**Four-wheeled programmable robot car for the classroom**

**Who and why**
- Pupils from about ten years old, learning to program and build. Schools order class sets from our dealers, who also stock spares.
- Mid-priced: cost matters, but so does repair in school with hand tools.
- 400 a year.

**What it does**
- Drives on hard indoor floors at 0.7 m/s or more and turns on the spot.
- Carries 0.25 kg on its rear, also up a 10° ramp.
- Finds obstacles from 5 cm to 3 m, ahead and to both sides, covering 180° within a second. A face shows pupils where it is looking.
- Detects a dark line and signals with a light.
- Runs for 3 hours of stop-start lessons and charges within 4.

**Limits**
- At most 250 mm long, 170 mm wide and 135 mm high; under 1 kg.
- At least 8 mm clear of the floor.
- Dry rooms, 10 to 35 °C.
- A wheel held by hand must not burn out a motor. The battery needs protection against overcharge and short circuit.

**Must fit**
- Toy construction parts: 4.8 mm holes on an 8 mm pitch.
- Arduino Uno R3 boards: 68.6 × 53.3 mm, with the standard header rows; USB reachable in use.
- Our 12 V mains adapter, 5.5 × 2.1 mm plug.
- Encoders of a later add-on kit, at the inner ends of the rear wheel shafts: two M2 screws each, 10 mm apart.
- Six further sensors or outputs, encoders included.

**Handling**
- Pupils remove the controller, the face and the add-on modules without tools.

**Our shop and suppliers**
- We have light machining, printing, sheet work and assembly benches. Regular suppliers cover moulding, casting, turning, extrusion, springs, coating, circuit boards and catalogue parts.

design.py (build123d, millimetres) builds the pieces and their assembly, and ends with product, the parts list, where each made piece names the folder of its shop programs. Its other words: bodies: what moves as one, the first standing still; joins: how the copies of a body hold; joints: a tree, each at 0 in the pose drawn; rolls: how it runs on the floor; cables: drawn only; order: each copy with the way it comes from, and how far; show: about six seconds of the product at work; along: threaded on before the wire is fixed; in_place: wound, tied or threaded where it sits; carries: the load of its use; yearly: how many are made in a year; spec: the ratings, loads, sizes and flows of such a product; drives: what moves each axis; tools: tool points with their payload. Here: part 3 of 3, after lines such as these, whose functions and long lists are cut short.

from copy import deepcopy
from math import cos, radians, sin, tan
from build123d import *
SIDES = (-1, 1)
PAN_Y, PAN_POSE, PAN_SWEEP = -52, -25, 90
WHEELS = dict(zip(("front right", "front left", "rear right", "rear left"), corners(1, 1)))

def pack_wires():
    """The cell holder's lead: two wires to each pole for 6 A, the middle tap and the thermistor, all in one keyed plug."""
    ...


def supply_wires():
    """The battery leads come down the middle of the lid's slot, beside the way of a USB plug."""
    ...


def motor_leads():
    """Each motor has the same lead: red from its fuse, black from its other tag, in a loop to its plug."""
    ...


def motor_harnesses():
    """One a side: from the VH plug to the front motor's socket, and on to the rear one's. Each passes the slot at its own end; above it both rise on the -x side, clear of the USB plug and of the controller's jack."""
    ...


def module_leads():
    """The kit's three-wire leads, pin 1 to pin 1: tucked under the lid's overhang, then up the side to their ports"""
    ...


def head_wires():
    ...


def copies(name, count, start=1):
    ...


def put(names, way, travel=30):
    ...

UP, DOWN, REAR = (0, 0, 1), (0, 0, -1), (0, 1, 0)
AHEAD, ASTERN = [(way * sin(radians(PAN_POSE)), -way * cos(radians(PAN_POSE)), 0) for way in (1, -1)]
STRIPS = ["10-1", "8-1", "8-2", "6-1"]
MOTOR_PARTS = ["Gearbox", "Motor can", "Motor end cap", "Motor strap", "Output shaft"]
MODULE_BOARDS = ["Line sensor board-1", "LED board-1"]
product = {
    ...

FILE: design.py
    # Rails
    #   7.4 V (8.4 V full), 6 A peak: two 18650 cells -> 7-way pack plug -> charge board (protection, 8 A fuse) -> rocker switch -> XT30 -> expansion board, and on through a diode and VIN to the controller.
    #     The peak is four stalled motors on a full pack, 4 x 8.4 V / (6.2 + 0.5) ohms = 5 A, with 0.8 A for the 5 V rails.
    #   12 V, 1 A: mains adapter -> charge socket -> 2-way XH plug -> the charge board's 8.4 V charger. The cells' thermistor is in the pack plug.
    #   5 V, 2 A: the expansion board's step-down converter -> servo (0.8 A), rangefinder and modules. 3.3 V, 10 mA: its regulator -> motion sensor.
    #   5 V, 0.1 A: the controller's own regulator, or USB -> ATmega328P and USB bridge. A TVS array at the USB socket guards both data lines and VBUS.
    # Drives and sensors
    #   Right (-x, D4 and D5) and left (D6 and D7) gearmotors, in parallel pairs: one 4 A MOSFET bridge a side (a pair stalls at 2.5 A), by a VH plug,
    #   two wires through the lid's slot and a wire clip, and an RCY plug for each motor.
    #   Each motor has a resettable fuse: stalled at 1.1 A it is cut off within about 15 s, with its can up to 20 K warmer.
    #   The left pair is the right one turned round, so its bridge runs reversed to drive ahead.
    #   The wheels run open loop. Two encoders come with the add-on kit only; their mounts and ports (D2, D3) stay empty.
    #   Servo: D9, three wires through the holder's window. Rangefinder: trigger D13, echo D8, four wires in a loop behind the head. Motion sensor: A4 and A5.
    #   Line sensor: A2. LED module: D10. Each has a three-wire lead.
    #   The rocker switch is the only stop. It cuts drives, servo and modules, and the controller too unless USB feeds it;
    #   series resistors then keep the controller's outputs to 0.4 mA into the dead gate drivers and 4 mA into a dead module.
    "cables": [*pack_wires(), *supply_wires(), *motor_leads(), *motor_harnesses(), *module_leads(), *head_wires()],
    "order": [
        put("Base-1", UP), put(copies("Beam insert", 12), UP), put(copies("Shelf magnet", 16), DOWN), put(copies("Shelf plate", 2), DOWN), put([*copies("Straight beam", 2), *copies("Angled beam", 4)], UP), put(copies("Beam screw", 12), UP), put("Floor-1", UP),
        {"group": "charger", "steps": [put("Charge board-1", UP), put("Charge board socket-1, Pack socket-1", DOWN)]},
        {"group": "lid", "steps": [put("Lid-1", UP), put(copies("Lid magnet", 4), DOWN), put(copies("Magnet cap", 4), DOWN)]},
        {"group": "rear panel", "steps": [put("Rear wall-1", UP), put("Charge socket-1", (0, -1, 0)), put("Charge socket nut-1", REAR), put("Power switch-1", REAR)]},
        *[{"group": f"side {k}", "steps": [put(f"Side cover-{k}", UP), put([f"Plug clip-{k}", f"Plug clip-{k + 2}"], (-side, 0, 0))]} for k, side in enumerate(SIDES, 1)],
        *[step for k, (i, j) in enumerate(WHEELS.values(), 1) for step in (
            {"group": f"motor {k}", "steps": [put([f"{part}-{k}" for part in MOTOR_PARTS], UP), put(f"Motor fuse-{k}", (-i, 0, 0))]},
            {"group": f"motor plug {k}", "steps": [put(f"Harness socket-{k}", UP), put(f"Motor lead plug-{k}", (0, j, 0), 15)]})],
        # The harnesses are laid and clipped while the channel is empty. All is dead until the cells go in and the pack plug is mated, last.
        {"group": "drive unit", "steps": [
            put("Frame-1", UP), put(copies("Web standoff", 6), UP), put(copies("Wire clip", 2), DOWN), put("@charger", (0, -1, 0), 40), put(copies("Charge board screw", 2), DOWN),
            put("@lid", UP), put(copies("Lid screw", 4), UP), {"put": ["@rear panel"], "path": [[0, 0, -3], [0, 25, 0]]},
            {"put": copies("Switch terminal", 2), "path": [[0, -7, 0], [0, 0, -30]]}, put("Charge board plug-1", DOWN),
            put(["Cell holder-1", *copies("Cell contact", 2), "Cell link-1"], DOWN), put(copies("Cell holder screw", 4), DOWN), put("@side 1", (-1, 0, 0)), put("@side 2", (1, 0, 0)),
            *[step for k, (i, j) in enumerate(WHEELS.values(), 1) for step in (put(f"@motor {k}", (i, 0, 0)), put(copies("Motor bolt", 2, 2 * k - 1), (i, 0, 0)), put(f"@motor plug {k}", DOWN))],
            {"put": copies("Pull ribbon", 2), "in_place": "wound"}, put(copies("Cell", 2), DOWN), put("Thermistor-1", DOWN), put("Pack plug-1", DOWN), put("Front wall-1", DOWN, 35)]},
        put("@drive unit", UP, 40), put(copies("Base screw", 4), DOWN),
        {"group": "deck", "steps": [put("Deck-1", UP), put(copies("Deck magnet", 8), DOWN)]},
        put("@deck", UP), put("Nameplate-1", UP),
        *[put(f"Rim-{k}, Tyre-{k}", (i, 0, 0)) for k, (i, j) in enumerate(WHEELS.values(), 1)],
        {"group": "controller", "steps": [put("Controller board-1", UP), *[put(f"Socket strip {n}", UP) for n in STRIPS]]},
        {"group": "expansion", "steps": [put("Expansion board-1", UP), *[put(f"Pin strip {n}", DOWN) for n in STRIPS], put([*copies("Port", 10), "Rangefinder port-1", *copies("Motor socket", 2), "Power inlet-1"], UP)]},
        {"group": "stack", "steps": [put("Controller carrier-1", UP), put([*copies("Carrier insert", 3), "Slim carrier insert-1"], UP), put(copies("Carrier keeper", 4), DOWN), put(copies("Controller spacer", 4), UP), put("@controller", UP), put([*copies("Controller screw", 3), "Slim controller screw-1"], UP), put("@expansion", UP)]},
        put("@stack", UP),
        {"group": "head", "steps": [
            put("Servo holder-1", UP), put(copies("Holder pin", 8), DOWN), put("Servo-1, Servo shaft-1", UP), put(copies("Servo screw", 2), UP), put("Horn-1", UP), put("Face-1", UP), put("Horn screw-1", UP, 40),
            put(["Rangefinder board-1", *copies("Transducer", 2), *copies("Transducer mesh", 2)], ASTERN), put(copies("Rangefinder screw", 2), ASTERN), put("Left eye patch-1, Right eye patch-1", AHEAD)]},
        put("@head", UP),
        *[step for k, (pcb, own) in enumerate(zip(MODULE_BOARDS, ([put(copies("Sensor spacer", 2), DOWN), put("Line sensor-1", DOWN)], [put("LED-1", UP)])), 1) for step in (
            {"group": f"module board {k}", "steps": [put(pcb, UP), put(f"Module port-{k}", UP), *own]},
            {"group": f"module {k}", "steps": [put(f"Module foot-{k}", UP), put(copies("Module insert", 4, 4 * k - 3), UP), put(f"@module board {k}", UP), put(copies("Module screw", 4, 4 * k - 3), UP)]}, put(f"@module {k}", UP))],
        put([*copies("Lead plug", 5), *copies("Motor plug", 2), "Rangefinder plug-1"], UP, 15), put("Power plug-1", REAR), put("Rangefinder plug-2", ASTERN, 15),
    ],
    "show": [
        {"move": {"pan": -PAN_POSE}, "seconds": 0.5}, {"move": {"roll": 220}, "seconds": 1.5},
        {"move": {"pan": 75 - PAN_POSE}, "seconds": 0.7}, {"move": {"pan": -75 - PAN_POSE}, "seconds": 1.1},
        {"light": True, "seconds": 0.6}, {"move": {"roll": 0, "pan": 0}, "seconds": 1.6},
    ],
    "spec": {"size": [150, 220, 120], "grams": 760, "volts": 7.4, "watts": 6, "run_hours": 3},
}
